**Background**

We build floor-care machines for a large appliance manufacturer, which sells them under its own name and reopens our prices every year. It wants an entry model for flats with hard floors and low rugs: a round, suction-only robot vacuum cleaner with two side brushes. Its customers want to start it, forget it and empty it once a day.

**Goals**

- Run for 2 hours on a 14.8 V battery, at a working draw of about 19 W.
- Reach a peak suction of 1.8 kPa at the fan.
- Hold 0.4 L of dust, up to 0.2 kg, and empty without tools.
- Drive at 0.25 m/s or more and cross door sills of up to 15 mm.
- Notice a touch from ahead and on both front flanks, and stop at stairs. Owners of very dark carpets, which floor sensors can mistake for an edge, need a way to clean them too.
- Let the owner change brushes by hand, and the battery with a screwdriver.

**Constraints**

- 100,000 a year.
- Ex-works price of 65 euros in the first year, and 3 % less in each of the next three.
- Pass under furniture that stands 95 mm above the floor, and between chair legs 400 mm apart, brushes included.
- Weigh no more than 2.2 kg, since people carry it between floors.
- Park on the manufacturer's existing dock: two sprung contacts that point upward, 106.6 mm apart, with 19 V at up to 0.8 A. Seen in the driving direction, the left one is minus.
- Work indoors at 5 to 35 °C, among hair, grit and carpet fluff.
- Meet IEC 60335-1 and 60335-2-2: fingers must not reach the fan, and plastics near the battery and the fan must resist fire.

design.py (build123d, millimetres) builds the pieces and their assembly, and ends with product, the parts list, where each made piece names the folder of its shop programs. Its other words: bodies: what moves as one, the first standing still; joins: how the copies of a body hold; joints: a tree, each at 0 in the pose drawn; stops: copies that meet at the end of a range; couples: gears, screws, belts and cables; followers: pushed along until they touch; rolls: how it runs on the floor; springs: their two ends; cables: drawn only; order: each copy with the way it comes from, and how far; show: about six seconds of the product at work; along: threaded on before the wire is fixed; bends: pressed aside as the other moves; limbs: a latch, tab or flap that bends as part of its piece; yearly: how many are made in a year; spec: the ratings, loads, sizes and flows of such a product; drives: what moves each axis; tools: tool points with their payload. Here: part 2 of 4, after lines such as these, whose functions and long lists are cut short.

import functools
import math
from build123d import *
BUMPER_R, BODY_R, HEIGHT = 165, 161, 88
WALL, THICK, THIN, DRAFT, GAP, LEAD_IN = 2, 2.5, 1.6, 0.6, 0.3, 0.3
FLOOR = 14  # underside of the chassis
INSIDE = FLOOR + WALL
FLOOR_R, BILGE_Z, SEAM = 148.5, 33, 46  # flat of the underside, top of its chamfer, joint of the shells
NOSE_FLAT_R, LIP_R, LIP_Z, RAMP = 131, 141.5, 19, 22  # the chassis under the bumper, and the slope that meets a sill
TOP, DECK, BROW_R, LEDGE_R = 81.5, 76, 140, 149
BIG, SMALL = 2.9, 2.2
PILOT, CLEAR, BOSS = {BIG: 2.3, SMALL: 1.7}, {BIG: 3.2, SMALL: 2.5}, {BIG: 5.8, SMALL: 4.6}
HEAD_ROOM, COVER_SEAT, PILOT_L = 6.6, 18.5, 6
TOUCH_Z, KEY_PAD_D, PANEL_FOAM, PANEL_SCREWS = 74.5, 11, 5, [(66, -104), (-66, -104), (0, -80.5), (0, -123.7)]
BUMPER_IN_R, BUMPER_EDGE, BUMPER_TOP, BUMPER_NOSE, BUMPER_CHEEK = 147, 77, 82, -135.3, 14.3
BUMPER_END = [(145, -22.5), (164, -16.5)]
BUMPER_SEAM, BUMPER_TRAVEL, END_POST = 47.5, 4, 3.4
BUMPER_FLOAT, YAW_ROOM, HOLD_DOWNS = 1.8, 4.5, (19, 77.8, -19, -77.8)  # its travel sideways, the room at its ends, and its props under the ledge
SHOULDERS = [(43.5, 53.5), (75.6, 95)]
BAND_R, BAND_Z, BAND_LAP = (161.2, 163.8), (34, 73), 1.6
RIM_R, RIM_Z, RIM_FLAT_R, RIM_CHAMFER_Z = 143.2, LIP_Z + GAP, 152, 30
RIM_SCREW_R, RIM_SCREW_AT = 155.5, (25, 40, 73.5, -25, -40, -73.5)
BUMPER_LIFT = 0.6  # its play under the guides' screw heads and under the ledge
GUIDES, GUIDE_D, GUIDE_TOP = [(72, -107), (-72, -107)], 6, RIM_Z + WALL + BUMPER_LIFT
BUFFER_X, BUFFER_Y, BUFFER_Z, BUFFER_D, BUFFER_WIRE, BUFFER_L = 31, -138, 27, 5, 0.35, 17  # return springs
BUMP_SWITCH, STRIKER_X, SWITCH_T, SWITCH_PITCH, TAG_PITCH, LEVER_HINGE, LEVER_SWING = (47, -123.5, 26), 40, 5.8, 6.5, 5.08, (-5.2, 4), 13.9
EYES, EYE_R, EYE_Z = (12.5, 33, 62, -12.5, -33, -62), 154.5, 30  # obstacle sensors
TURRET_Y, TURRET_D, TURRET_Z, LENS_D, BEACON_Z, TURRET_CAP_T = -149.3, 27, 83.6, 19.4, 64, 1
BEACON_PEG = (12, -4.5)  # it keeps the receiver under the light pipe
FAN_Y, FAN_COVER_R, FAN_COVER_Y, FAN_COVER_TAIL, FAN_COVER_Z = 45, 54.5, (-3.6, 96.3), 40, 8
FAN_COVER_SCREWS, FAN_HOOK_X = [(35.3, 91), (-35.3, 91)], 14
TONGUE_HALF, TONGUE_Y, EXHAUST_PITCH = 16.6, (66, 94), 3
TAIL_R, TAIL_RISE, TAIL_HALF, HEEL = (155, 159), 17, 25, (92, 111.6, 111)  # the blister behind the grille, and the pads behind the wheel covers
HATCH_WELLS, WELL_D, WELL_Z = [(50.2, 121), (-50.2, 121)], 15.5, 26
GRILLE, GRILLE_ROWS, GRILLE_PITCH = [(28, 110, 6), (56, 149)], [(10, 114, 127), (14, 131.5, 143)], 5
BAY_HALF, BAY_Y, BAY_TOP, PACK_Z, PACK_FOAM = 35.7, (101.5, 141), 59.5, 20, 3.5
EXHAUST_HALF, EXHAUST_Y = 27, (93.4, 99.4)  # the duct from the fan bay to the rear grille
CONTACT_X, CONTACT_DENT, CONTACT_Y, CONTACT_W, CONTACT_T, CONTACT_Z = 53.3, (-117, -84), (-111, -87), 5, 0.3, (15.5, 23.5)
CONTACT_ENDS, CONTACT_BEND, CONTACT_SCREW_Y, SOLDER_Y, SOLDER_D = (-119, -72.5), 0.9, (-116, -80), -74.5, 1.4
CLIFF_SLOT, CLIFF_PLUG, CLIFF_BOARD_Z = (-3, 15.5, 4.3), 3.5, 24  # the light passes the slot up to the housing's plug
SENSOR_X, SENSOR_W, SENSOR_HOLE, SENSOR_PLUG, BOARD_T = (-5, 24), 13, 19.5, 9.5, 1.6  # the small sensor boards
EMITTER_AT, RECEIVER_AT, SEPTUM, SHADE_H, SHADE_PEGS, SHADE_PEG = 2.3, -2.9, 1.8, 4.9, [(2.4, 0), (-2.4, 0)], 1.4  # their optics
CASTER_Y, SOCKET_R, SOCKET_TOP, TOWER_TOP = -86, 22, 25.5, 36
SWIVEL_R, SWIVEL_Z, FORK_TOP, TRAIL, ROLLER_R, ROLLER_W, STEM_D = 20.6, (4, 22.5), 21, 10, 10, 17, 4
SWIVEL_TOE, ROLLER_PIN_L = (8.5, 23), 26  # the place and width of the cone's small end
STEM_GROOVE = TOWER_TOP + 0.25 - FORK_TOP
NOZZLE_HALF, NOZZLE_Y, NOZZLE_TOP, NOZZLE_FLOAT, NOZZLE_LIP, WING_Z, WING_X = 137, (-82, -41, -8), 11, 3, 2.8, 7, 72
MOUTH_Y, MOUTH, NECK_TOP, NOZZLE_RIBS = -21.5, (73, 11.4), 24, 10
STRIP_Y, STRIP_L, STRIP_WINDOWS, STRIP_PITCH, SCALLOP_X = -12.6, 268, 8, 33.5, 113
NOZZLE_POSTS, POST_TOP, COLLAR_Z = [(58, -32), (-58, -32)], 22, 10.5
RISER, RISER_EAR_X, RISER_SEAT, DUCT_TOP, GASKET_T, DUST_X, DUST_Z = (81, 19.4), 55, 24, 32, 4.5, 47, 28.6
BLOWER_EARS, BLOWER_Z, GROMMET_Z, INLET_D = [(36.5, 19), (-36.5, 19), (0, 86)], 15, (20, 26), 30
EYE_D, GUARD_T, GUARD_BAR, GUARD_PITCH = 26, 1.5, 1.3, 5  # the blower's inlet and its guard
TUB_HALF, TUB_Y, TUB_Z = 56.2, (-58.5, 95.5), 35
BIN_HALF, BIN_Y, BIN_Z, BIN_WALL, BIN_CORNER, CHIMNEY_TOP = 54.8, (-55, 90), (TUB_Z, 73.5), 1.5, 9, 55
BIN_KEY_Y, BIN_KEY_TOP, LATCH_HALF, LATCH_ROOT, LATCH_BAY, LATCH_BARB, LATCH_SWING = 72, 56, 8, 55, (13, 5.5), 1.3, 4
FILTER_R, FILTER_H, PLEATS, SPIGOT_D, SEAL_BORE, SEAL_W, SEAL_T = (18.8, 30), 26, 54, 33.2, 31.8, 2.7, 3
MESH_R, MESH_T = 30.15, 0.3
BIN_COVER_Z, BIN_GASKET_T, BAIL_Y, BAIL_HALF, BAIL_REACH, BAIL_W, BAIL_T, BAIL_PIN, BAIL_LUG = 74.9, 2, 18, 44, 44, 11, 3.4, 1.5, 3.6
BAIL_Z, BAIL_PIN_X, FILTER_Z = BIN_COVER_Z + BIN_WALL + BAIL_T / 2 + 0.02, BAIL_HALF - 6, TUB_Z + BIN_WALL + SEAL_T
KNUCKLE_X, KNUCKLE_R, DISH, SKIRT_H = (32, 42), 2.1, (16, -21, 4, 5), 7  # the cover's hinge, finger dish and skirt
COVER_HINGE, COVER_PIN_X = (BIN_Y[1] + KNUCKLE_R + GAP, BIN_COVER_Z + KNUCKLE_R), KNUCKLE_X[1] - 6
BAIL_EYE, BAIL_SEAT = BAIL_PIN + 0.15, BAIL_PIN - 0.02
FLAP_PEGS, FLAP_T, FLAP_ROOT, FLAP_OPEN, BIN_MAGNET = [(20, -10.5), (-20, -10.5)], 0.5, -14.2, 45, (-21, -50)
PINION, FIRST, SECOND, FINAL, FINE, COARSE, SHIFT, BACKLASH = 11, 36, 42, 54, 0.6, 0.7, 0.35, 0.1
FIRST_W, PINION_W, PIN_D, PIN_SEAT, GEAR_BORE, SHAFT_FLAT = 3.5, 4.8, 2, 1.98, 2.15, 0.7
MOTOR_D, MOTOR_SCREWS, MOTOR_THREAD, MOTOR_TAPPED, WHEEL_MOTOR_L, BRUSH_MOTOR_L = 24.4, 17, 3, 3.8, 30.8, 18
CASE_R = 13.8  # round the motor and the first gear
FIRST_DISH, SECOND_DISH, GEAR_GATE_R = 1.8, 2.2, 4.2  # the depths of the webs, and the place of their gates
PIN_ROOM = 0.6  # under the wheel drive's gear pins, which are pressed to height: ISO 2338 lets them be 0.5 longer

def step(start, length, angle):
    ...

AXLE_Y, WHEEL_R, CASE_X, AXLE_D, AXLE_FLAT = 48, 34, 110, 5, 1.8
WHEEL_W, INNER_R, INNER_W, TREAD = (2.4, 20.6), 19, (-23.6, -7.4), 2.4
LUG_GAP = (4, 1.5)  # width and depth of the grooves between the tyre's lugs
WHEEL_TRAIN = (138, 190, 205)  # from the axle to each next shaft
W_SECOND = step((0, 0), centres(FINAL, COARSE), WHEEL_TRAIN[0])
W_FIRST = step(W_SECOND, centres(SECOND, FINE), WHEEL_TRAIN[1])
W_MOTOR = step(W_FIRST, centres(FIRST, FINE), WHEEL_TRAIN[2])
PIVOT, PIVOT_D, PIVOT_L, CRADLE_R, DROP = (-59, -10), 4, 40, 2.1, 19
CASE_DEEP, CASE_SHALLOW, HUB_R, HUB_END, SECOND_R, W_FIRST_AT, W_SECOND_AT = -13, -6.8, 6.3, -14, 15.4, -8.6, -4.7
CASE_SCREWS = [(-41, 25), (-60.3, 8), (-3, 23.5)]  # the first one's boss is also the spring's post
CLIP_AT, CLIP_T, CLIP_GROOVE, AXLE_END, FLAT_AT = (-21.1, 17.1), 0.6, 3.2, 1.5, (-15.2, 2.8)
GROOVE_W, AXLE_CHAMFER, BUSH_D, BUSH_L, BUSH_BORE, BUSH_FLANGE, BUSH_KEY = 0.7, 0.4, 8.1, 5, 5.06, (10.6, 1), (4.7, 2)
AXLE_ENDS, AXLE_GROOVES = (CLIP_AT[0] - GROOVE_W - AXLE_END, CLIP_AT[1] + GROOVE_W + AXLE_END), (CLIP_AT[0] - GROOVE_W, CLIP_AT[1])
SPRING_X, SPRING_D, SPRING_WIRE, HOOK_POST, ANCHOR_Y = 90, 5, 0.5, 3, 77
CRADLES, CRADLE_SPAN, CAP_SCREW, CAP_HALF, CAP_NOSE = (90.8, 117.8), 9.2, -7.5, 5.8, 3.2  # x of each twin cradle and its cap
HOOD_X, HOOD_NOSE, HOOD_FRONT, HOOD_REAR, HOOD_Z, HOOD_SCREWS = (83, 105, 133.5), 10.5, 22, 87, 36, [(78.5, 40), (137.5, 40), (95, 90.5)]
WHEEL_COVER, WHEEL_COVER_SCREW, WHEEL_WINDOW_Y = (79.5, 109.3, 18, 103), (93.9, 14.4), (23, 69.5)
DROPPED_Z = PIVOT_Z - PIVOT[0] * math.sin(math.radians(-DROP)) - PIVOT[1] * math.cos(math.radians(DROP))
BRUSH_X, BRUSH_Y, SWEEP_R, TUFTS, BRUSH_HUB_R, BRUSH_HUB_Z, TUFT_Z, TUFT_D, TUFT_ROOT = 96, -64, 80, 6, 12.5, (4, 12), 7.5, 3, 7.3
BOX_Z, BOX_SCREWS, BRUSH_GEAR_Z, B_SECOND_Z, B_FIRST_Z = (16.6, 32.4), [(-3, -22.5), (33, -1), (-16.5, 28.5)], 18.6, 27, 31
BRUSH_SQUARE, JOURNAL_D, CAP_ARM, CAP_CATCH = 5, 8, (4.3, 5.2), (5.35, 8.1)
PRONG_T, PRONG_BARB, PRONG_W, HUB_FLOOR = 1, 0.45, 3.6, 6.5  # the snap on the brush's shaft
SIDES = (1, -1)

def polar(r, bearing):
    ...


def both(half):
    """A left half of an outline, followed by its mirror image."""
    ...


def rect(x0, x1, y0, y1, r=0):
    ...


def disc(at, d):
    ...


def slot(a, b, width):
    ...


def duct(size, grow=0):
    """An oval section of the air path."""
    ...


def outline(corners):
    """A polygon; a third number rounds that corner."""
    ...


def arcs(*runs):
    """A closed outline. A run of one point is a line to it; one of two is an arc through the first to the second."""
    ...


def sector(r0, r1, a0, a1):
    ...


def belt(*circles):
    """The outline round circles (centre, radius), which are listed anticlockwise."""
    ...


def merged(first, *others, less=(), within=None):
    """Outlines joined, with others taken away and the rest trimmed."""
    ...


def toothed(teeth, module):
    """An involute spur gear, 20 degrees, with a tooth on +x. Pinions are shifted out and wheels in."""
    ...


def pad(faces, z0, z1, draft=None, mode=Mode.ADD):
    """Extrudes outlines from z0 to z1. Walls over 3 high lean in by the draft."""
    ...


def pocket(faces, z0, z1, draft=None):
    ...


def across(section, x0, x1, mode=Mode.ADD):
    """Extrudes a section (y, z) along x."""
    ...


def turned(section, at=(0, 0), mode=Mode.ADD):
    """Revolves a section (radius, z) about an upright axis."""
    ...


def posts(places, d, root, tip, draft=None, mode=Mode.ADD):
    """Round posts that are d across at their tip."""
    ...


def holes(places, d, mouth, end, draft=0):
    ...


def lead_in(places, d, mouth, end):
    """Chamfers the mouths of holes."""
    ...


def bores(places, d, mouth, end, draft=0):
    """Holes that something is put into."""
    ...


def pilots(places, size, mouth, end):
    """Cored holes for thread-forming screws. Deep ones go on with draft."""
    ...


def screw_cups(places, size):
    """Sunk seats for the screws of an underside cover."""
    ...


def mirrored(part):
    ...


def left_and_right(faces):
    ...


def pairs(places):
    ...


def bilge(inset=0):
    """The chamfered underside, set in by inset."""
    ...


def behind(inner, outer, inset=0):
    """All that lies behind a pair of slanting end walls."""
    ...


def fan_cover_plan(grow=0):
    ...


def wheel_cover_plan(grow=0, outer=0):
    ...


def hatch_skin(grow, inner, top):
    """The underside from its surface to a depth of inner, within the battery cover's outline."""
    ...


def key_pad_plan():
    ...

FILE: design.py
def make_key_pad():
    with BuildPart() as ring:  # it leads a key's electrode up to the panel, round its lamp
        pad(key_pad_plan(), 0, PANEL_FOAM, 0)
    return ring.part


# ---- Bumper
def bumper_plan(outer=BUMPER_R, inner=BUMPER_IN_R, short=0):
    return merged(sector(inner, outer, -95, 95), less=[behind(*BUMPER_END, -short)])


def rim_screws():
    return [polar(RIM_SCREW_R, bearing) for bearing in RIM_SCREW_AT]


def bumper_form(drop=0):
    """The sloping top of the bumper with its four shoulders, lowered by drop."""
    with BuildPart() as form:
        turned([(0, 40), (170, 40), (170, BUMPER_EDGE - 1.3 - drop), (BUMPER_IN_R, BUMPER_TOP - 0.2 - drop), (0, BUMPER_TOP - 0.2 - drop)])
        for a0, a1 in [*SHOULDERS, *((-b, -a) for a, b in SHOULDERS)]:
            wedge = lambda spread: outline([polar(BUMPER_IN_R - 4, a0 - spread), polar(172, a0 - spread), polar(172, a1 + spread), polar(BUMPER_IN_R - 4, a1 + spread)])
            loft([Pos(0, 0, BUMPER_EDGE - 2 - drop) * wedge(2.5 - 0.3 * drop), Pos(0, 0, BUMPER_TOP + 0.2 - drop) * wedge(-0.3 * drop)])
    return form.part


def make_bumper_top():
    cheek = polar(BUMPER_IN_R, BUMPER_CHEEK)
    tongue = arcs([(-cheek[0], cheek[1])], [(0, BUMPER_NOSE), cheek], [(cheek[0], -155)], [(-cheek[0], -155)])
    notches = left_and_right([outline([polar(140, 41.5), polar(150, 44.8), polar(150.3, 52.8), polar(140, 56)])])
    beacon, peg = (SENSOR_HOLE, TURRET_Y), (BEACON_PEG[0], TURRET_Y + BEACON_PEG[1])
    with BuildPart() as room:
        pad(bumper_plan(BAND_R[0] - 1, 125, END_POST), BAND_Z[1], HEIGHT)
        add(bumper_form(THICK), mode=Mode.INTERSECT)
        pad(bumper_plan(170, 125, END_POST), BAND_Z[1], BUMPER_SEAM - 1, -DRAFT)
        posts([(0, 0)], 2 * (LEDGE_R + YAW_ROOM), BUMPER_SEAM - 1, DECK + 1)
    with BuildPart() as hangers:  # screw bosses and the ribs that keep the sensor boards down
        posts(rim_screws(), BOSS[BIG], TOP, SEAM)
        posts([beacon], BOSS[SMALL], TOP, BEACON_Z)
        posts([peg], 2.6, TOP, BEACON_Z)
        posts([peg], SHADE_PEG, BEACON_Z, BEACON_Z - BOARD_T)
        posts([peg], SHADE_PEG - 1, BEACON_Z - BOARD_T, BEACON_Z - BOARD_T - 0.5, 45)  # its point finds the board's hole
        pad([Rot(0, 0, a) * rect(-0.9, 0.9, -EYE_R - 4, -EYE_R + 1) for a in EYES], TOP, EYE_Z + SENSOR_X[1] - SENSOR_X[0] + 0.2)
        add(bumper_form(1), mode=Mode.INTERSECT)
    with BuildPart() as top:
        pad(merged(bumper_plan(BUMPER_R + 0.2), tongue, less=notches), BUMPER_SEAM, HEIGHT)
        add(bumper_form(), mode=Mode.INTERSECT)
        posts([(0, TURRET_Y)], TURRET_D, BUMPER_EDGE - 1, TURRET_Z)
        add(room.part, mode=Mode.SUBTRACT)
        holes([(0, TURRET_Y)], TURRET_D - 2 * WALL - 1.8, BUMPER_EDGE - 2, TURRET_Z - WALL, DRAFT)
        holes([(0, TURRET_Y)], LENS_D - 3.3, TURRET_Z - WALL, TURRET_Z)
        pocket(bumper_plan(BAND_R[1] - 0.2, BAND_R[0] + 0.2, END_POST), BAND_Z[1], BAND_Z[1] + BAND_LAP + 0.1)
        add(hangers.part)
        pocket([disc(at, PILOT[BIG] + 0.1) for at in rim_screws()], SEAM, BUMPER_EDGE - 1, DRAFT)
        lead_in(rim_screws(), PILOT[BIG] + 0.1, SEAM, BUMPER_EDGE)
        pilots([beacon], SMALL, BEACON_Z, BUMPER_EDGE + 1)
    return top.part


def make_window_band():
    with BuildPart() as band:
        pad(bumper_plan(BAND_R[1], BAND_R[0], END_POST + 0.4), BAND_Z[0] - BAND_LAP, BAND_Z[1] + BAND_LAP, 0.52)
    return band.part


def make_bumper_rim():
    top, lip = RIM_Z + WALL, BAND_R[0] - 1.2
    striker_y = BUMP_SWITCH[1] - 9.35
    with BuildPart() as outside:
        turned([(RIM_R, RIM_Z), (RIM_FLAT_R, RIM_Z), (BUMPER_R, RIM_CHAMFER_Z), (BUMPER_R + 0.2, BUMPER_SEAM), (RIM_R, BUMPER_SEAM)])
        pad(bumper_plan(170, 135), BUMPER_SEAM, RIM_Z, mode=Mode.INTERSECT)
    with BuildPart() as room:
        turned([(135, top), (RIM_FLAT_R - 0.7, top), (lip - 0.1, RIM_CHAMFER_Z - 1.5), (lip, BAND_Z[0]), (170, BAND_Z[0]), (170, SEAM + 2), (135, SEAM + 2)])
        pad(bumper_plan(172, 130, END_POST), SEAM + 2, RIM_Z, mode=Mode.INTERSECT)
        posts([(0, 0)], 2 * LEDGE_R + 1, BUMPER_SEAM, top)
    with BuildPart() as uprights:  # screw towers and slotted posts for the sensor boards
        posts(rim_screws(), HEAD_ROOM + 2.8, RIM_Z, SEAM)
        pad([Rot(0, 0, a) * rect(-3.2, 3.2, -lip - 0.7, -RIM_SCREW_R - 3) for a in RIM_SCREW_AT], RIM_Z, BAND_Z[0])
        pad([Rot(0, 0, a) * rect(side * (SENSOR_W / 2 - 1.2), side * (SENSOR_W / 2 + 1.8), -EYE_R - 3.3, -EYE_R + 1.7) for a in EYES for side in SIDES], RIM_Z, EYE_Z + 12)
        add(outside.part, mode=Mode.INTERSECT)
    with BuildPart() as rim:
        add(outside.part)
        add(room.part, mode=Mode.SUBTRACT)
        add(uprights.part)
        pocket(bumper_plan(BAND_R[1] + 0.1, BAND_R[0] - 0.1, END_POST + 0.3), BAND_Z[0], BAND_Z[0] - BAND_LAP)
        holes(rim_screws(), HEAD_ROOM - 0.4, RIM_Z, SEAM - WALL, DRAFT)
        holes(rim_screws(), CLEAR[BIG], SEAM - WALL, SEAM)
        pocket([Rot(0, 0, a) * rect(-SENSOR_W / 2 - 0.25, SENSOR_W / 2 + 0.25, -EYE_R - BOARD_T - 0.2, -EYE_R + 0.2) for a in EYES], EYE_Z + 12, EYE_Z)
        # Slotted guide tabs, end skids, spring seats and switch strikers
        x, y = GUIDES[0]
        pad(left_and_right([rect(x - 8, x + 8, y - 22, y + 6, 3), sector(LIP_R - 4, RIM_R + 1, 72, 79), rect(STRIKER_X - 2.5, STRIKER_X + 2.5, striker_y - 6, striker_y)]), RIM_Z, top)
        # The slots flare, so that a blow on a flank cams the bumper back or swings it about the far post
        r, far = GUIDE_D / 2 + 0.15, 0.15 - BUMPER_TRAVEL
        pocket([Pos(*at) * belt(((0, -0.15), r), ((-BUMPER_FLOAT, far), r), ((BUMPER_FLOAT, far), r)) for at in GUIDES], RIM_Z, top)
        # Lifted by its bumper, the robot hangs on these props by the top shell's ledge
        prop = merged(rect(-1.1, 1.1, -LEDGE_R, -RIM_R - 0.8), rect(-3, 3, -LEDGE_R - 1, -LEDGE_R + 1.2))
        pad([Rot(0, 0, a) * prop for a in HOLD_DOWNS], top, DECK - THICK - BUMPER_LIFT)
        pad(left_and_right([rect(STRIKER_X - 2.5, STRIKER_X + 2.5, striker_y - 2.2, striker_y)]), top, BUMP_SWITCH[2] + 6)
        pad(left_and_right([rect(BUFFER_X - 4.4, BUFFER_X + 4.4, BUFFER_Y - 4, BUFFER_Y + 1)]), RIM_Z, BUFFER_Z + 0.8)
        pocket(left_and_right([rect(BUFFER_X - 5.4, BUFFER_X + 5.4, BUFFER_Y - 0.08, BUFFER_Y + 3)]), RIM_Z, BUFFER_Z + 0.8)
        pad(left_and_right([rect(BUFFER_X - 1.6, BUFFER_X + 1.6, BUFFER_Y - 1.5, BUFFER_Y + 5, 1)]), BUFFER_Z - 0.8, BUFFER_Z + 0.8)
    return rim.part


def make_turret_lens():
    r, high = LENS_D / 2, HEIGHT - TURRET_Z
    cone = high - TURRET_CAP_T
    with BuildPart() as lens:  # its 45 degree hollow mirrors the dock's beam by total reflection, down a light pipe to the receiver
        turned([(0, BEACON_Z + 4.8 - TURRET_Z), (2, BEACON_Z + 4.8 - TURRET_Z), (3, 0), (r - 3.1, 0), (r - 3, -WALL), (r - 1.7, -WALL), (r - 1.7, 0), (r, 0), (r, 1.2), (r - 0.5, high), (r - 1.5, high), (r - 1.5, cone),
                (cone + 0.1, cone), (0.1, 0), (0, 0)])
    return lens.part


def make_turret_cap():
    with BuildPart() as cap:  # it keeps dust out of the lens's hollow
        posts([(0, 0)], LENS_D - 3.1, 0, TURRET_CAP_T)
    return cap.part


def make_sensor_shade():
    with BuildPart() as shade:  # a channel each for emitter and receiver, up to the window band
        pad(rect(-3.6, 3.6, -SENSOR_W / 2, SENSOR_W / 2, 1), 0, SHADE_H)
        pocket([rect(-2.3, 2.3, side * SEPTUM / 2, side * (SENSOR_W / 2 - 1.3), 0.5) for side in SIDES], 0, SHADE_H)
        posts(SHADE_PEGS, SHADE_PEG, 0, 0.2 - BOARD_T)
    return shade.part


# ---- Covers of the underside
def fan_bulge(inset=0):
    low = FAN_COVER_Z + inset
    with BuildPart() as form:
        pad(merged(disc((0, FAN_Y), 2 * (FAN_COVER_R - 0.5 - inset)), within=rect(-70, 70, FAN_COVER_Y[0] + 0.5 + inset, 110)), FLOOR + inset / 2, low, 45)
        loft([Pos(0, 0, FLOOR + inset) * outline(both([(58, -20), (58, 66), (16, 84)])), Pos(0, 0, low) * outline(both([(33, -20), (33, 66), (16, 73.3)]))], mode=Mode.INTERSECT)
        pad(rect(-TONGUE_HALF - 1 + inset, TONGUE_HALF + 1 - inset, TONGUE_Y[0] - 6, TONGUE_Y[1] + 1 - inset, 4), FLOOR + inset / 2, low, 10)
    return form.part


def make_fan_cover():
    front = FAN_COVER_Y[0]
    with BuildPart() as cover:
        pad(fan_cover_plan(), FLOOR, INSIDE)
        add(fan_bulge())
        add(fan_bulge(WALL), mode=Mode.SUBTRACT)
        extrude(fan_bulge(WALL).faces().group_by(Axis.Z)[-1], WALL, dir=(0, 0, 1), mode=Mode.SUBTRACT)
        screw_cups(FAN_COVER_SCREWS, BIG)
        pocket([rect(side * x - 0.85, side * x + 0.85, y - 0.85, y + 0.85) for side in SIDES for i in range(4) for j in range(8 - (i < 2))
                for x, y in [(5 + i * EXHAUST_PITCH, TONGUE_Y[1] - 3.5 - j * EXHAUST_PITCH)]], FAN_COVER_Z, FAN_COVER_Z + 3)
        turned([(3.6, FAN_COVER_Z), (4.6, FAN_COVER_Z), (4.1, FAN_COVER_Z + 0.3)], (0, FAN_Y - 2), Mode.SUBTRACT)
        pocket(left_and_right([rect(TONGUE_HALF - 1.9, TONGUE_HALF - 1.3, front + 8, TONGUE_Y[0] - 1)]), FAN_COVER_Z, FAN_COVER_Z + 0.2)
        for x in (FAN_HOOK_X, -FAN_HOOK_X):  # hooks
            across(outline([(front + 2.5, INSIDE - 1), (front + 2.4, INSIDE + 1.7), (front - 2.5, INSIDE + 1.7), (front - 2.5, INSIDE + 0.7), (front - 0.8, INSIDE + 0.1), (front, INSIDE + 0.1), (front, INSIDE - 1)]), x - 3.8, x + 3.8)
    return cover.part


def tail_form(inset=0):
    """The grille's plinth runs on over the chamfer, and farthest under the main switch. It rises, to clear the floor when the nose climbs."""
    plinth = outline(both([*((x - inset, y) for x, y, *_ in GRILLE), (GRILLE[1][0] - inset, 170)]))
    reach = merged(disc((0, 0), 2 * (TAIL_R[0] - inset)), merged(rect(inset - TAIL_HALF, TAIL_HALF - inset, 0, 170), within=disc((0, 0), 2 * (TAIL_R[1] - inset))))
    with BuildPart() as form:
        pad(merged(plinth, less=[disc((0, 0), 2 * (FLOOR_R - 1 - inset))], within=reach), BILGE_Z - 1.2, FLOOR)
        toe = (FLOOR_R - 0.2 * inset, FLOOR + inset)
        tip = step(toe, 20, TAIL_RISE)
        turned([(0, toe[1]), toe, tip, (tip[0], SEAM), (0, SEAM)], mode=Mode.INTERSECT)
    return form.part


def make_battery_cover():
    plinth = lambda inset: merged(outline(both([(x - inset, y + inset, *r) for x, y, *r in GRILLE])), within=disc((0, 0), 2 * (FLOOR_R - 0.3 - inset)))
    with BuildPart() as cover:
        add(hatch_skin(0, WALL, BILGE_Z - 1.2))
        add(bilge(), mode=Mode.INTERSECT)
        add(tail_form() - bilge(1))
        add(tail_form(WALL), mode=Mode.SUBTRACT)
        pad(plinth(0), FLOOR, FLOOR - WALL, 30)
        pocket(plinth(1.5), INSIDE, FLOOR, 30)
        pad([rect(side * 25.5, side * 27, BAY_Y[0] + 6, BAY_Y[0] + 15) for side in SIDES], FLOOR, PACK_Z)
        pad([rect(side * 20, side * 30, GRILLE_ROWS[0][2] + 2, GRILLE_ROWS[1][1] - 1) for side in SIDES], FLOOR, PACK_Z)
        pocket([slot((x, y0 + 0.9), (x, y1 - 0.9), 1.8) for count, y0, y1 in GRILLE_ROWS for x in ((k - (count - 1) / 2) * GRILLE_PITCH for k in range(count))], FLOOR - WALL, FLOOR + 1)
        posts(HATCH_WELLS, WELL_D + 3.4, INSIDE, WELL_Z)
        holes(HATCH_WELLS, WELL_D - 0.4, FLOOR, WELL_Z - WALL, 1)
        holes(HATCH_WELLS, CLEAR[BIG], WELL_Z - WALL, WELL_Z)
        pad([slot((side * 43, y), (side * 59, y), 2.2) for side in SIDES for y in (102, 106)], FLOOR, FLOOR - 0.6, 30)
    return cover.part


def keel(section, x0, x1, top):
    """A section (y, z) that hangs from top between two drafted ends."""
    with BuildPart() as form:
        across(section, x0, x1)
        pad(rect(x0, x1, 0, BODY_R), top, 0, mode=Mode.INTERSECT)
    return form.part


@functools.cache
def make_left_wheel_cover():
    x0, x1, _, rear = WHEEL_COVER
    inner, outer = CASE_X + INNER_W[0] - 1.1, CASE_X + INNER_W[1] + 1.1
    low = DROPPED_Z - HUB_R
    bulge = lambda half, z: arcs([(AXLE_Y - half, INSIDE)], [(AXLE_Y - half + 0.1, FLOOR)], [(AXLE_Y, z), (AXLE_Y + half - 0.1, FLOOR)], [(AXLE_Y + half, INSIDE)])
    with BuildPart() as cover:
        pad(wheel_cover_plan(), FLOOR, INSIDE)
        # A guard round the inner wheel, and troughs that the axle drops into
        add(keel(outline([(WHEEL_WINDOW_Y[0] + 8, FLOOR), (AXLE_Y - 9, low - WALL), (WHEEL_WINDOW_Y[1] + 2, low - WALL), (WHEEL_WINDOW_Y[1] + 2.3, FLOOR)]), inner - 1.7, outer + 1.7, FLOOR))
        add(keel(bulge(12.2, low - THIN), x0 + 0.8, x1, FLOOR))
        add(keel(bulge(10.5, low), x0 + 2.4, x1 + 1, INSIDE), mode=Mode.SUBTRACT)
        pocket(rect(inner - 0.1, outer + 0.1, *WHEEL_WINDOW_Y), INSIDE, low - WALL)
        screw_cups([WHEEL_COVER_SCREW], SMALL)
        across(outline([(rear - 2.5, INSIDE - 1), (rear - 2.4, INSIDE + 1.7), (rear + 2.5, INSIDE + 1.7), (rear + 2.5, INSIDE + 0.7), (rear + 0.8, INSIDE + 0.1), (rear, INSIDE + 0.1), (rear, INSIDE - 1)]), 90.5, 98.5)  # hook
    return cover.part


def make_right_wheel_cover():
    return mirrored(make_left_wheel_cover())


def make_cliff_housing():
    plug, seat = CLIFF_PLUG, CLIFF_BOARD_Z - INSIDE
    with BuildPart() as housing:
        pad(rect(-4.2, CLIFF_SLOT[1], -6.7, 6.7), seat, 0)
        pad(rect(plug + 0.1, CLIFF_SLOT[1] - 0.2, -4.1, 4.1, 1), 0, -WALL + 0.1)
        # Light shaft over the open end of the slot, and the ear for the board's screw
        pad(slot((CLIFF_SLOT[1] - 1, 0), (SENSOR_HOLE, 0), 7), seat, seat - 1.5)
        pocket(rect(-2.6, plug - 0.3, -5.1, 5.1, 0.5), seat, -0.5)
        pocket(rect(plug + 1.6, CLIFF_SLOT[1] - 1.7, -2.8, 2.8, 0.5), seat, -0.4)
        holes([(SENSOR_HOLE, 0)], CLEAR[SMALL], seat, seat - 1.5)
    return housing.part


def make_contact():
    (y0, y1), (low, high), (tip, tail), t, r = CONTACT_Y, CONTACT_Z, CONTACT_ENDS, CONTACT_T, CONTACT_BEND
    with BuildPart() as contact:
        across(outline([(tip, high), (y0 - t, high, r), (y0 - t, low, r + t), (y1 + t, low, r + t), (y1 + t, high, r), (tail, high), (tail, high + t),
                        (y1, high + t, r + t), (y1, low + t, r), (y0, low + t, r), (y0, high + t, r + t), (tip, high + t)]), -CONTACT_W / 2, CONTACT_W / 2)
        holes([(0, y) for y in CONTACT_SCREW_Y], CLEAR[SMALL], high, high + t)
        holes([(0, SOLDER_Y)], SOLDER_D, high, high + t)
    return contact.part


def make_contact_carrier():
    (low, high), screws = (z + CONTACT_T for z in CONTACT_Z), [(0, y) for y in CONTACT_SCREW_Y]
    with BuildPart() as carrier:  # it clamps both ends of a contact, and its rib backs the face
        pad(slot(*screws, 6), high, high + THIN)
        pad(slot((0, CONTACT_Y[0] + 2), (0, CONTACT_Y[1] - 2), THIN), high, low + 0.1)
        holes(screws, CLEAR[SMALL], high, high + THIN)
    return carrier.part


# ---- Caster
def make_swivel():
    (low, high), (toe_y, toe_d) = SWIVEL_Z, SWIVEL_TOE
    fork = lambda grow: rect(-ROLLER_W / 2 - 0.4 - grow, ROLLER_W / 2 + 0.4 + grow, -4 - grow, 26)
    with BuildPart() as room:
        loft([Pos(0, 0, low + THIN) * disc((0, toe_y - 0.8), toe_d - 1.6), Pos(0, 0, FLOOR + 0.6) * disc((0, 0), 2 * (SWIVEL_R - 1.8))])
        posts([(0, 0)], 2 * (SWIVEL_R - 1.8), high, FLOOR + 0.6)
        pocket(fork(1.7), low, high)
        pocket(rect(-22, 22, TRAIL - 2.8, TRAIL + 2.8), low, ROLLER_R + 2.8)
    with BuildPart() as swivel:
        # Its cone leads a sill on to the roller
        loft([Pos(0, 0, low) * disc((0, toe_y), toe_d), Pos(0, 0, FLOOR) * disc((0, 0), 2 * SWIVEL_R)])
        posts([(0, 0)], 2 * SWIVEL_R, high, FLOOR)
        add(room.part, mode=Mode.SUBTRACT)
        posts([(0, 0)], 9, FORK_TOP, SOCKET_TOP - 0.8)
        pocket(fork(0.15), low, FORK_TOP)
        bores([(0, 0)], STEM_D - 0.05, FORK_TOP, SOCKET_TOP)
        # The roller's pin is pushed into open slots, and prised out to clear it of hair
        grip = PIN_SEAT / 2 - 0.02
        across(arcs([(-grip - 0.5, low - ROLLER_R)], [(-grip, -2)], [(-grip, 0)], [(0, grip), (grip, 0)], [(grip, -2)], [(grip + 0.5, low - ROLLER_R)]).moved(Pos(TRAIL, ROLLER_R)),
               -ROLLER_PIN_L / 2 - 0.2, ROLLER_PIN_L / 2 + 0.2, Mode.SUBTRACT)
    return swivel.part


def make_roller():
    half, end_r = ROLLER_W / 2, ROLLER_R - 1.7
    with BuildPart() as roller:
        turned(arcs([(end_r, -half)], [(ROLLER_R - 0.45, -half / 2 - 0.5), (ROLLER_R, -1)], [(ROLLER_R, 1)], [(ROLLER_R - 0.45, half / 2 + 0.5), (end_r, half)], [(PIN_D / 2 + 0.08, half)], [(PIN_D / 2 + 0.08, -half)]))
        for side in SIDES:
            turned([(2.8, side * half), (6.8, side * half), (6.6, side), (3, side)], mode=Mode.SUBTRACT)
    return roller.part

def stem_profile():
    """Radius and height along the caster's stem, from under its head."""
    r, top = STEM_D / 2, STEM_GROOVE + GROOVE_W + 1.6
    return [(0, -1.2), (3, -1.2), (3.25, -0.95), (3.25, 0), (r, 0), (r, top - 0.4), (r - 0.4, top), (0, top)]


def make_caster_stem():
    with BuildPart() as stem:
        turned(stem_profile())
        turned(rect(CLIP_GROOVE / 2, STEM_D, STEM_GROOVE, STEM_GROOVE + GROOVE_W), mode=Mode.SUBTRACT)
    return stem.part


# ---- Nozzle and air path
def nozzle_plan(inset=0):
    front, bar, rear = NOZZLE_Y
    half = [(WING_X - inset, front + inset), (WING_X - inset, bar + inset), (NOZZLE_HALF - 5.5 - inset, bar + inset, 8 - inset), (NOZZLE_HALF - inset, rear - inset)]
    corner = [outline([(WING_X - 5, BRUSH_Y), (BRUSH_X - 6, bar + inset), (WING_X - 5, bar + 5)])]
    return merged(outline(both(half)), *left_and_right(corner), less=[disc((0, CASTER_Y), 54 + 2 * inset), *(disc((side * BRUSH_X, BRUSH_Y), 45 + 2 * inset) for side in SIDES)])


def make_nozzle():
    front, bar, rear = NOZZLE_Y
    lip, roof = NOZZLE_LIP, WING_Z + 1
    sole = [(front - 5, WING_Z), (bar, WING_Z), (MOUTH_Y - 8, lip), (MOUTH_Y - 6, lip), (MOUTH_Y - 3.5, roof), (MOUTH_Y + 3.5, roof), (MOUTH_Y + 6, lip),
            (STRIP_Y - 1, lip), (STRIP_Y - 0.95, WING_Z), (STRIP_Y + 0.95, WING_Z), (STRIP_Y + 1, lip + 0.6), (rear + 1, lip + 2.5)]
    back = [(front - 5, WING_Z + THIN), (bar + 0.3, WING_Z + THIN), (MOUTH_Y - 7.2, lip + 1.9), (MOUTH_Y - 4.6, roof + THIN), (MOUTH_Y + 4.6, roof + THIN), (MOUTH_Y + 6, WING_Z + THIN), (rear + 1, WING_Z + THIN)]
    with BuildPart() as room:
        across(outline([*back, (rear + 1, NOZZLE_TOP), (front - 5, NOZZLE_TOP)]), -NOZZLE_HALF, NOZZLE_HALF)
        pad(nozzle_plan(THIN), NOZZLE_TOP, lip, mode=Mode.INTERSECT)
    with BuildPart() as ribs:
        pad(left_and_right([merged(disc((BRUSH_X, BRUSH_Y - 3), 2 * r + 0.9), less=[disc((BRUSH_X, BRUSH_Y - 3), 2 * r - 0.9)], within=rect(20, WING_X - 1.5, front + 1.5, bar - 1))
                            for r in (31 + 4 * k for k in range(NOZZLE_RIBS))]), WING_Z, WING_Z - 0.4)
    with BuildPart() as scallops:
        across(outline([(y, z + dz) for dz, run in ((0.4, sole[1:3]), (-1, sole[2:0:-1])) for y, z in run]), -NOZZLE_HALF, NOZZLE_HALF)
        pad([merged(disc((side * SCALLOP_X, MOUTH_Y), 29), within=rect(-NOZZLE_HALF, NOZZLE_HALF, bar, MOUTH_Y - 8.5)) for side in SIDES], 0, NOZZLE_TOP, mode=Mode.INTERSECT)
    with BuildPart() as nozzle:
        pad(nozzle_plan(), NOZZLE_TOP, lip)
        add(room.part, mode=Mode.SUBTRACT)
        pad(rect(-36, 36, bar, MOUTH_Y - 5), lip, WING_Z + THIN)
        pad(duct(MOUTH, THIN + 0.15), lip, NECK_TOP)
        posts(NOZZLE_POSTS, 5.7, lip, POST_TOP)  # guide posts
        across(outline([*sole, (rear + 1, 0), (front - 5, 0)]), -NOZZLE_HALF, NOZZLE_HALF, Mode.SUBTRACT)
        add(ribs.part)
        add(scallops.part, mode=Mode.SUBTRACT)
        pocket([rect(x - 5.2, x + 5.2, STRIP_Y - 2, STRIP_Y) for x in ((k - (STRIP_WINDOWS - 1) / 2) * STRIP_PITCH for k in range(STRIP_WINDOWS))], lip, lip + 1.5)
        pad(duct(MOUTH, 1.2), roof + 0.5, roof - 0.8)
        # The front lip is raised before the mouth, to let crumbs in
        pocket(rect(-34, 34, bar, MOUTH_Y), lip, WING_Z - 0.5, 30)
        pocket(duct(MOUTH), lip, NECK_TOP)
        pilots(NOZZLE_POSTS, BIG, POST_TOP, WING_Z - 0.5)
    return nozzle.part


def strip_section():
    return [(-0.5, 0.5), (0.5, 0.5), (0.5, NOZZLE_LIP), (1.05, NOZZLE_LIP + 0.6), (1.05, WING_Z), (-1.05, WING_Z), (-1.05, NOZZLE_LIP + 0.6), (-0.5, NOZZLE_LIP)]


def make_strip():
    with BuildPart() as strip:
        across(outline(strip_section()), -STRIP_L / 2, STRIP_L / 2)
    return strip.part


def make_sleeve():
    with BuildPart() as sleeve:  # a flange under the riser, and a lip that stands 0.3 off the nozzle's neck so that it floats freely
        pad(duct(RISER, 1.8), INSIDE, INSIDE + 1.5)
        pad(duct(MOUTH, 3.55), INSIDE + 1.5, INSIDE + 5.4, 12)
        pocket(duct(MOUTH, 2.85), INSIDE, INSIDE + 5.4, 10.5)
    return sleeve.part


def make_riser():
    foot, waist, ears = INSIDE + 1.2, RISER_SEAT + 1.8, pairs([(RISER_EAR_X, MOUTH_Y)])
    with BuildPart() as riser:
        pad(duct(RISER, 1.8), waist, foot)
        pad(duct(RISER, 1.8), waist, DUCT_TOP)
        pad([slot(at, (math.copysign(RISER[0] / 2 - 3, at[0]), MOUTH_Y), 7) for at in ears], waist, RISER_SEAT)
        # Two cradles aim the dust sensor's beam from end to end through the clear walls
        pad(left_and_right([rect(RISER[0] / 2, DUST_X, MOUTH_Y - 2.9, MOUTH_Y + 2.9)]), waist, DUST_Z + 0.2)
        for side in SIDES:
            across(slot((MOUTH_Y, DUST_Z), (MOUTH_Y, DUCT_TOP), 3.1), *sorted((side * (DUST_X - 4.5), side * (DUST_X + 1))), Mode.SUBTRACT)
        pocket(duct(RISER), foot, DUCT_TOP - 1.8)
        pocket(duct(MOUTH, 0.5), DUCT_TOP, DUCT_TOP - 1.8)
        holes(ears, CLEAR[BIG], RISER_SEAT, waist)
    return riser.part


def riser_gasket_plan():
    return merged(duct(RISER, 1.6), less=[duct(MOUTH, 0.5)]).moved(Pos(0, -MOUTH_Y))


def make_riser_gasket():
    with BuildPart() as gasket:
        pad(riser_gasket_plan(), 0, GASKET_T, 0)
    return gasket.part


def fan_gasket_plan():
    return merged(disc((0, 0), INLET_D + 14), less=[disc((0, 0), INLET_D)])


def make_fan_gasket():
    with BuildPart() as gasket:
        pad(fan_gasket_plan(), 0, GASKET_T, 0)
    return gasket.part


def make_fan_guard():
    bars = lambda d: [merged(rect(x - GUARD_BAR / 2, x + GUARD_BAR / 2, -d, d), within=disc((0, 0), d)) for x in (GUARD_PITCH * k for k in range(-2, 3))]
    with BuildPart() as guard:  # it lies within the gasket; its bars keep fingers and beads from the impeller, and centre it in the blower's inlet
        turned(rect(EYE_D / 2 + GAP, INLET_D / 2 - 0.1, 0, GUARD_T))
        pad(bars(INLET_D - 2), 0, GUARD_T)
        pad(bars(EYE_D - GAP), 0, -1)
    return guard.part


def make_exhaust_duct():
    roof = TUB_Z - WALL - 0.2
    with BuildPart() as hood:
        pad(rect(-EXHAUST_HALF, EXHAUST_HALF, *EXHAUST_Y), INSIDE + WALL, roof)
        pocket(rect(-EXHAUST_HALF + WALL, EXHAUST_HALF - WALL, EXHAUST_Y[0] - 1, EXHAUST_Y[1] + 1), INSIDE + WALL, roof - WALL)
    return hood.part


def exhaust_filter_plan():
    return rect(-TONGUE_HALF + 2, TONGUE_HALF - 2, -12, 12, 2)


def make_exhaust_filter():
    with BuildPart() as foam:
        pad(exhaust_filter_plan(), 0, 4, 0)
    return foam.part


def battery_pad_plan():
    return rect(-24, 24, -17, 17, 3)


def make_battery_pad():
    with BuildPart() as foam:
        pad(battery_pad_plan(), 0, PACK_FOAM, 0)
    return foam.part


# ---- Dust bin
def bin_plan(inset=0):
    return rect(-BIN_HALF + inset, BIN_HALF - inset, BIN_Y[0] + inset, BIN_Y[1] - inset, BIN_CORNER - inset)


def bin_room(inset=0):
    """The outline of the sealed room, which passes behind the latch."""
    half, depth = LATCH_BAY
    return merged(bin_plan(inset), less=[rect(-half - inset, half + inset, BIN_Y[0] - 9, BIN_Y[0] + depth + inset, 1 + inset)])


@functools.cache
def bin_blank():
    (low, high), t, (front, rear), hinge_y = BIN_Z, BIN_WALL, BIN_Y, COVER_HINGE[0]
    catch, rim = BIN_COVER_Z + t + 0.1, functools.partial(step, COVER_HINGE, KNUCKLE_R)
    grooves = lambda grow: left_and_right([rect(BIN_HALF - 6.5 - grow, BIN_HALF + 6, BIN_KEY_Y - 3.3 - grow, BIN_KEY_Y + 3.3 + grow)])
    with BuildPart() as room:
        pad(bin_room(t), high, low + t)
        pocket(grooves(t), low, BIN_KEY_TOP + 0.5 + t, 6)
    with BuildPart() as barb:
        across(outline([(front, high), (front, catch), (front - LATCH_BARB, catch), (front - LATCH_BARB, catch + 0.2), (front + 0.3, catch + 3.3), (front + t, catch + 3.3), (front + t, high)]), -LATCH_HALF, LATCH_HALF)
        pad(rect(-LATCH_HALF, LATCH_HALF, front - 3, front + t), high, TOP, mode=Mode.INTERSECT)
    with BuildPart() as dust_bin:
        pad(bin_plan(), high, low)
        add(room.part, mode=Mode.SUBTRACT)
        # Funnels find the keys of the well
        pocket(grooves(0), low, BIN_KEY_TOP + 0.5, 6)
        # Press latch: two slits free a tongue of the front wall, in a bay outside the seal
        pocket(rect(-LATCH_BAY[0], LATCH_BAY[0], front + t, front + LATCH_BAY[1], 1), high, low + t)
        pocket(left_and_right([rect(LATCH_HALF, LATCH_HALF + 2, front - 1, front + t + 1)]), high, LATCH_ROOT)
        add(barb.part)
        pad(left_and_right([rect(LATCH_HALF + 2.3, LATCH_BAY[0], front + 0.1, front + t - 0.1)]), high, BIN_COVER_Z)  # the cover's stops
        # Hinge lugs
        for side in SIDES:
            across(arcs([(rear - 0.5, high)], [(rear - 0.5, high - 9)], [rim(-85)], [rim(-45), rim(0)], [rim(90), rim(180)], [(hinge_y - KNUCKLE_R, high)]),
                   *sorted((side * (KNUCKLE_X[1] + GAP), side * (KNUCKLE_X[1] + GAP + 3))))
        # Inlet chimney with the pegs of its flap
        pad(duct(MOUTH, 0.5 + t), low + t, CHIMNEY_TOP)
        pad([slot(at, (at[0], at[1] - 3), 4) for at in FLAP_PEGS], low + t, CHIMNEY_TOP)
        posts(FLAP_PEGS, 3.1, CHIMNEY_TOP, CHIMNEY_TOP + FLAP_T + t)
        pocket(duct(MOUTH, 0.5), low, CHIMNEY_TOP)
        # Outlet spigot, which the filter is pushed on
        turned([(0, low + t), (SPIGOT_D / 2, low + t), (SPIGOT_D / 2, FILTER_Z), (SPIGOT_D / 2 - 0.9, FILTER_Z + 2), (0, FILTER_Z + 2)], (0, FAN_Y))
        holes([(0, FAN_Y)], INLET_D - 0.2, low, FILTER_Z + 2, DRAFT)
        posts([BIN_MAGNET], 9, low + t, low + 4.5)
        bores([BIN_MAGNET], 6.1, low, low + 3)
    return dust_bin.part


def make_bin():
    with BuildPart() as dust_bin:
        add(bin_blank())
        for side in SIDES:
            across(disc(COVER_HINGE, BAIL_EYE), *sorted((side * KNUCKLE_X[1], side * 60)), Mode.SUBTRACT)
    return dust_bin.part


@functools.cache
def bin_cover_blank():
    t, (front, rear), (dish_half, dish_front, dish_rear, dish_depth) = BIN_WALL, BIN_Y, DISH
    top, rim = BIN_COVER_Z + t, functools.partial(step, COVER_HINGE, KNUCKLE_R)
    dish = lambda grow: rect(-dish_half - grow, dish_half + grow, dish_front - grow, dish_rear + grow, 6 + grow)
    with BuildPart() as cover:
        # A bar in front takes the latch's barb
        pad(merged(bin_plan(), rect(-LATCH_BAY[0] - 2, LATCH_BAY[0] + 2, front - 2.9, front + 5, 2), less=[rect(-LATCH_HALF - 0.6, LATCH_HALF + 0.6, front - GAP, front + 4)]), BIN_COVER_Z, top)
        # The skirt keeps it flat on its gasket when the bin hangs by the handle
        pad(merged(bin_room(3.8), less=[bin_room(3.8 + t)]), BIN_COVER_Z, BIN_COVER_Z - SKIRT_H)
        # A finger goes under the handle here
        pad(dish(t), BIN_COVER_Z, top - dish_depth - t, 15)
        pocket(dish(0.4), top, top - dish_depth, 15)
        # Knuckles of the hinge, and lugs for the handle
        for side in SIDES:
            across(arcs([(rear - 7, BIN_COVER_Z)], [(rim(0)[0], BIN_COVER_Z)], [rim(0)], [rim(50), rim(105)], [(rear - 7, top)]), *sorted(side * x for x in KNUCKLE_X))
        pad(left_and_right([rect(BAIL_HALF + 0.2, BAIL_HALF + 0.2 + BAIL_LUG, BAIL_Y - 2.4, BAIL_Y + 2.4)]), top, BAIL_Z + 1.9)
    return cover.part


def make_bin_cover():
    with BuildPart() as cover:
        add(bin_cover_blank())
        for side in SIDES:
            across(disc((BAIL_Y, BAIL_Z), BAIL_EYE), *sorted((side * BAIL_HALF, side * 60)), Mode.SUBTRACT)
            across(disc(COVER_HINGE, BAIL_SEAT), *sorted((side * COVER_PIN_X, side * 60)), Mode.SUBTRACT)
    return cover.part


def bin_gasket_plan():
    return merged(bin_room(0.1), less=[bin_room(3.6)])


def make_bin_gasket():
    with BuildPart() as gasket:
        pad(bin_gasket_plan(), 0, BIN_GASKET_T)
    return gasket.part


@functools.cache
def bail_blank():
    half, corner = BAIL_T / 2, BAIL_W + 8
    plan = lambda inset: outline(both([(BAIL_HALF - inset, 5), (BAIL_HALF - inset, inset - BAIL_REACH, corner - inset)]))
    with BuildPart() as bail:
        across(outline([(-BAIL_REACH - 1, -half), (1.5, -half, 1.5), (1.5, half, 1.5), (-BAIL_REACH - 1, half)]), -BAIL_HALF, BAIL_HALF)
        pad(plan(0), -half, half, mode=Mode.INTERSECT)
        pocket(plan(BAIL_W), half, -half)
        pocket(merged(plan(THIN), less=[plan(BAIL_W - THIN)], within=rect(-BAIL_HALF, BAIL_HALF, -BAIL_REACH, -3)), -half, 0)
    return bail.part


def make_bail():
    with BuildPart() as bail:
        add(bail_blank())
        for side in SIDES:
            across(disc((0, 0), BAIL_SEAT), *sorted((side * BAIL_PIN_X, side * 60)), Mode.SUBTRACT)
    return bail.part


def flap_plan():
    return merged(duct(MOUTH, 3), rect(-26, 26, MOUTH_Y, FLAP_PEGS[0][1] + 4.6, 2), less=[disc(at, 3) for at in FLAP_PEGS])


def make_flap():
    with BuildPart() as flap:
        pad(flap_plan(), CHIMNEY_TOP, CHIMNEY_TOP + FLAP_T)
    return flap.part


def make_flap_bar():
    with BuildPart() as bar:
        pad(slot(*FLAP_PEGS, 5.8), 0, BIN_WALL)
        holes(FLAP_PEGS, 3.15, 0, BIN_WALL)
    return bar.part


def make_filter_frame():
    r, t, seat = FILTER_R[1] + 0.5, BIN_WALL, SEAL_BORE / 2 + SEAL_W
    with BuildPart() as frame:  # a foot with a collar that squeezes the seal onto the spigot, and four posts that carry the cap
        turned([(SPIGOT_D / 2 + 0.2, 0), (seat, 0), (seat, -SEAL_T), (seat + t, -SEAL_T), (seat + t, 0), (r + t, 0), (r + t, t + 1.2), (r, t + 1.2), (r, t), (SPIGOT_D / 2 + 0.2, t)])
        pad([sector(r, r + t, 90 * k + 41, 90 * k + 49) for k in range(4)], t + 1.2, t + FILTER_H, 0.5)
    return frame.part


def make_filter_cap():
    r, t = FILTER_R[1] + 0.5 + BIN_WALL, BIN_WALL
    with BuildPart() as cap:  # its rim is the grip, and its ring lies under the bin's cover
        turned([(0, 0), (r, 0), (r, -1.2), (r + t, -1.2), (r + t, t), (9.2, t), (9.1, t + 6.1), (8.1, t + 6.1), (8, t), (0, t)])
    return cap.part


def filter_seal_plan():
    return merged(disc((0, 0), SEAL_BORE + 2 * SEAL_W), less=[disc((0, 0), SEAL_BORE)])


def make_filter_seal():
    with BuildPart() as seal:
        pad(filter_seal_plan(), 0, SEAL_T)
    return seal.part


def make_prefilter():
    with BuildPart() as mesh:
        turned(rect(MESH_R, MESH_R + MESH_T, 0, FILTER_H))
    return mesh.part


def make_filter_pleats():
    """250 cm2 of medium behind a face of 49 cm2."""
    inner, outer = FILTER_R
    star = lambda radii: outline([step((0, 0), radii[k % 2], 180 * k / PLEATS) for k in range(2 * PLEATS)])
    with BuildPart() as pleats:
        pad(merged(star((outer, inner + 1.8)), less=[star((outer - 1.8, inner))]), 0, FILTER_H, 0)
    return pleats.part


# ---- Gears
def make_motor_pinion():
    with BuildPart() as pinion:
        pad(toothed(PINION, FINE), 0, 4.3, 0)
        pocket(merged(disc((0, 0), PIN_SEAT), within=rect(-PIN_D, SHAFT_FLAT, -PIN_D, PIN_D)), 0, 4.3, 0)
    return pinion.part


def dish(r0, r1, face, floor):
    """Cores a wheel out to its web."""
    turned([(r0, face), (r1, face), (r1 - 0.2, floor), (r0 + 0.2, floor)], mode=Mode.SUBTRACT)


def make_first_gear():
    with BuildPart() as gear:
        pad(toothed(FIRST, FINE), 0, FIRST_W, 0)
        pad(toothed(PINION, FINE), FIRST_W, FIRST_W + PINION_W, 0)
        dish(2.8, 8.2, 0, FIRST_DISH)
        bores([(0, 0)], GEAR_BORE, 0, FIRST_W + PINION_W)
        lead_in([(0, 0)], GEAR_BORE, FIRST_W + PINION_W, 0)
    return gear.part


def make_second_gear():
    with BuildPart() as gear:
        pad(toothed(SECOND, FINE), 0, 4, 0)
        pad(toothed(PINION, COARSE), 4, 11.9, 0)
        dish(2.8, 10, 0, SECOND_DISH)
        bores([(0, 0)], GEAR_BORE, 0, 11.9)
    return gear.part


def d_bore():
    return merged(disc((0, 0), AXLE_D - 0.04), within=rect(-5, AXLE_FLAT - 0.01, -5, 5))


def make_wheel_gear():
    with BuildPart() as gear:
        pad(toothed(FINAL, COARSE), 0, 4.5, 0)
        dish(5.2, 15.8, 4.5, 2)
        posts([(0, 0)], 10, 4.5, 7.2)
        pocket(d_bore(), 0, 7.2, 0)
        lead_in([(0, 0)], AXLE_D, 0, 7.2)
    return gear.part


def make_brush_gear():
    shoulder, catch, half = BRUSH_HUB_Z[1] - BRUSH_GEAR_Z, HUB_FLOOR - BRUSH_GEAR_Z, BRUSH_SQUARE / 2
    with BuildPart() as gear:
        pad(toothed(FINAL, FINE), 0, 4, 0)
        dish(4.2, 13.5, 4, 2)
        posts([(0, 0)], JOURNAL_D - 0.1, 0, shoulder, 0.5)
        posts([(0, 0)], 3.75, 4, 9, 0.5)
        # The square end is split into two barbed prongs: the hub pushes on with 7 N and pulls off with 14 N
        pad(rect(-half, half, -half, half, 0.5), shoulder, catch - 1.8)
        for side in SIDES:
            across(outline([(side * y, catch + z) for y, z in [(half - 0.5, 0.5), (half + PRONG_BARB, -PRONG_BARB), (half - 0.1, -1.8), (half - 0.5, -1.8)]]), -PRONG_W / 2, PRONG_W / 2)
        pocket(rect(-half - 0.1, half + 0.1, PRONG_T - half, half - PRONG_T), catch - 1.8, shoulder)
        holes([(0, 0)], 2.4, shoulder, 1, DRAFT)
    return gear.part


# ---- Wheel drives
def gear_room(inset=0):
    """The gearcase's outline round the motor pinion and the two intermediate gears."""
    return merged(belt((W_MOTOR, CASE_R - inset), (W_FIRST, CASE_R - inset)), belt((W_FIRST, CASE_R - inset - 0.2), (W_SECOND, SECOND_R - inset)))


def pivot_arm():
    return belt((PIVOT, 4.5), (W_MOTOR, 7))


def bush_key(play=0):
    reach, width = BUSH_KEY
    return rect(AXLE_D / 2 + 0.5, reach + play, -width / 2 - play, width / 2 + play)


def motor_screws(at, line):
    return [step(at, MOTOR_SCREWS / 2, line + turn) for turn in (90, -90)]


@functools.cache
def make_left_gearcase():
    deep_floor, shallow_floor = CASE_DEEP + 1.8, CASE_SHALLOW + THIN
    with BuildPart() as case:
        pad(merged(gear_room(), slot((0, 0), W_SECOND, 2 * HUB_R - 1)), 0, CASE_SHALLOW)
        pad(merged(belt((W_MOTOR, CASE_R + 0.1), (W_FIRST, CASE_R + 0.1)), pivot_arm()), 0, CASE_DEEP)
        posts([(0, 0)], 2 * HUB_R - 0.25, 0, HUB_END)
        posts([W_FIRST], 3.6, CASE_DEEP, CASE_DEEP - 1 - PIN_ROOM)
        posts([W_SECOND], 4.8, CASE_SHALLOW, CASE_SHALLOW - 3 - PIN_ROOM)
        posts(CASE_SCREWS[1:], BOSS[SMALL], 0, CASE_SHALLOW - 1)
        posts(CASE_SCREWS[:1], BOSS[SMALL] - 0.4, 0, SPRING_X - CASE_X + 3)
        posts(CASE_SCREWS[:1], HOOK_POST, SPRING_X - CASE_X + 3, SPRING_X - CASE_X - 4)
        pocket(gear_room(1.5), 0, shallow_floor)
        pocket(belt((W_MOTOR, CASE_R - 1.7), (W_FIRST, CASE_R - 1.7)), shallow_floor, deep_floor)
        pocket(disc(step(PIVOT, 5.6, 50), 3.4), 0, deep_floor + 2)
        # Thrust faces and seats of the gear pins, bushes, pivot and motor
        posts([W_FIRST], 5, deep_floor, W_FIRST_AT - 0.2)
        posts([W_SECOND], 4.6, shallow_floor, W_SECOND_AT - 0.1)
        bores([W_FIRST], PIN_SEAT, W_FIRST_AT - 0.2, CASE_DEEP - PIN_ROOM)
        bores([W_SECOND], PIN_SEAT, W_SECOND_AT - 0.1, CASE_SHALLOW - 2 - PIN_ROOM)
        holes([(0, 0)], AXLE_D + 2, 0, HUB_END, DRAFT)
        for mouth, end in ((0, THIN + BUSH_FLANGE[1] - BUSH_L - 0.2), (HUB_END, HUB_END + BUSH_L - BUSH_FLANGE[1] + 0.2)):
            bores([(0, 0)], BUSH_D - 0.05, mouth, end)
            pocket(bush_key(0.15), mouth, end)
        holes([PIVOT], PIVOT_D - 0.04, CASE_DEEP, CASE_DEEP + 6)
        bores([PIVOT], PIVOT_D + 0.1, 0, CASE_DEEP + 6, DRAFT)
        bores([W_MOTOR], 6.5, CASE_DEEP, deep_floor)
        holes(motor_screws(W_MOTOR, WHEEL_TRAIN[2]), MOTOR_THREAD + 0.2, deep_floor, CASE_DEEP)
        pilots(CASE_SCREWS, SMALL, 0, -6.5)
    return case.part


def make_right_gearcase():
    return mirrored(make_left_gearcase())


@functools.cache
def make_left_gearcase_cover():
    rim = WHEEL_R - TREAD - THIN
    with BuildPart() as cover:  # its disc shuts the wheel's hollow, with a labyrinth lip
        pad(merged(gear_room(), pivot_arm(), disc((0, 0), 2 * rim + 2), *(disc(at, BOSS[SMALL] + 1) for at in CASE_SCREWS)), 0, THIN)
        turned([(rim - 1.9, THIN), (rim - 0.6, THIN), (rim - 0.7, THIN + 3), (rim - 1.8, THIN + 3)])
        # A hood carries the far end of the last pinion's pin
        pad(merged(disc(W_SECOND, 13.3), less=[disc((0, 0), 40)]), THIN, 10.3)
        posts([W_FIRST], 4.6, -0.2, 2)
        posts([W_MOTOR], 2.4, 0, -4.2)  # it keeps the motor's pinion on its shaft
        holes([W_SECOND], 10.3, 0, 7.5, DRAFT)
        bores([W_SECOND], PIN_D + 0.05, 7.5, 9.3)
        bores([W_FIRST], PIN_D + 0.05, -0.2, 1.1)
        bores([(0, 0)], BUSH_D + 0.1, THIN, 0)
        pocket(bush_key(0.15), THIN, 0)
        bores([PIVOT], PIVOT_D + 0.05, 0, THIN)
        holes(CASE_SCREWS, CLEAR[SMALL], 0, THIN)
    return cover.part


def make_right_gearcase_cover():
    return mirrored(make_left_gearcase_cover())


def make_bush():
    with BuildPart() as bush:  # a key stops it turning, and the hub beside its flange stops it walking out
        posts([(0, 0)], BUSH_FLANGE[0], 0, BUSH_FLANGE[1])
        posts([(0, 0)], BUSH_D, 0, BUSH_L, 0)
        pad(bush_key(), 0, BUSH_L, 0)
        holes([(0, 0)], BUSH_BORE, 0, BUSH_L)
    return bush.part


def make_axle():
    with BuildPart() as axle:
        posts([(0, 0)], AXLE_D, *AXLE_ENDS, 0)
        chamfer(axle.edges().filter_by(GeomType.CIRCLE), AXLE_CHAMFER)
        for z in AXLE_GROOVES:
            turned(rect(CLIP_GROOVE / 2, AXLE_D, z, z + GROOVE_W), mode=Mode.SUBTRACT)
        for start, end in zip(FLAT_AT, AXLE_ENDS):
            pocket(rect(AXLE_FLAT, AXLE_D, -AXLE_D, AXLE_D), start, end, 0)
    return axle.part


def wheel_body(r, span, web, hub, spokes):
    """A rim with a notched rib that keys the tyre, a web, a hub with a flat, and ribs on the web's hollow side."""
    (w0, w1), middle, crown = span, sum(web) / 2, sum(span) / 2
    with BuildPart() as wheel:
        turned([(r - 0.2, w0), (r, crown - 0.7), (r + 1, crown - 0.7), (r + 1, crown + 0.7), (r, crown + 0.7), (r - 0.2, w1),
                (r - THIN + 0.1, w1), (r - THIN - 0.1, web[1]), (0, web[1]), (0, web[0]), (r - THIN - 0.1, web[0]), (r - THIN + 0.1, w0)])
        pocket([Rot(0, 0, 180 * (k + 0.5) / spokes) * rect(r + 0.1, r + 2, -2.5, 2.5) for k in range(2 * spokes)], crown - 0.7, crown + 0.7)
        posts([(0, 0)], 10, middle, hub)
        pad([Rot(0, 0, 360 * k / spokes) * rect(4, r - 1, -0.6, 0.6) for k in range(spokes)], middle, middle + math.copysign(3, hub - middle))
        pocket(d_bore(), w0, w1, 0)
        lead_in([(0, 0)], AXLE_D, hub, middle)
    return wheel.part


@functools.cache
def make_wheel():
    return wheel_body(WHEEL_R - TREAD, WHEEL_W, (CLIP_AT[1] - 2.1, CLIP_AT[1] - 0.1), FLAT_AT[1] + 7.3, 6)


@functools.cache
def make_inner_wheel():
    return wheel_body(INNER_R - TREAD, INNER_W, (CLIP_AT[0] + 0.1, CLIP_AT[0] + 2.1), FLAT_AT[0], 4)


def tyre_body(r, span, wheel):
    (w0, w1), middle = span, sum(span) / 2
    with BuildPart() as tyre:
        turned([(r - 0.8, w0), (r - 0.15, w0 + 1), (r, middle), (r - 0.15, w1 - 1), (r - 0.8, w1), (r - TREAD - 0.5, w1), (r - TREAD - 0.5, w0)])
        add(wheel, mode=Mode.SUBTRACT)
    return tyre.part


def make_tyre():
    width, depth = LUG_GAP
    with BuildPart() as tyre:
        add(tyre_body(WHEEL_R, WHEEL_W, make_wheel()))
        # Its cross grooves lie over the notches of the wheel's rib, and leave lugs that catch a sill
        pocket([Rot(0, 0, 30 * k + 15) * rect(WHEEL_R - depth, WHEEL_R + 1, -width / 2, width / 2) for k in range(12)], WHEEL_W[0] - 1, WHEEL_W[1] + 1, 0)
    return tyre.part


def make_inner_tyre():
    return tyre_body(INNER_R, INNER_W, make_inner_wheel())


def make_pivot_cap():
    with BuildPart() as cap:
        pad(rect(-CAP_HALF, CAP_HALF, -CAP_NOSE, 4.3 - CAP_SCREW, 0.5), 0, THICK)
        holes([(0, 0)], CLEAR[BIG], 0, THICK)
    return cap.part


def hood_form(inset=0):
    x0, step_x, x1 = HOOD_X
    r, front, nose = WHEEL_R + 2.6 - inset, HOOD_FRONT - 3 * inset, HOOD_NOSE + inset
    with BuildPart() as form:
        across(arcs([(nose - 1, WHEEL_R + r)], [(AXLE_Y, WHEEL_R + r)], [step((AXLE_Y, WHEEL_R), r, 45), (AXLE_Y + r, WHEEL_R)], [(nose - 1, WHEEL_R)]), step_x + inset, x1)
        pad(rect(x0 - 1, step_x + 3 * THIN - inset, front - 1, HOOD_REAR - inset), HOOD_Z, 67.7 - inset)
        pad(merged(rect(x0 + inset, x1 - inset, front, HOOD_REAR + 5), rect(CASE_X + 3.8 - 3 * inset, x1 - inset, nose, HOOD_REAR)), HOOD_Z, TOP, mode=Mode.INTERSECT)
    return form.part
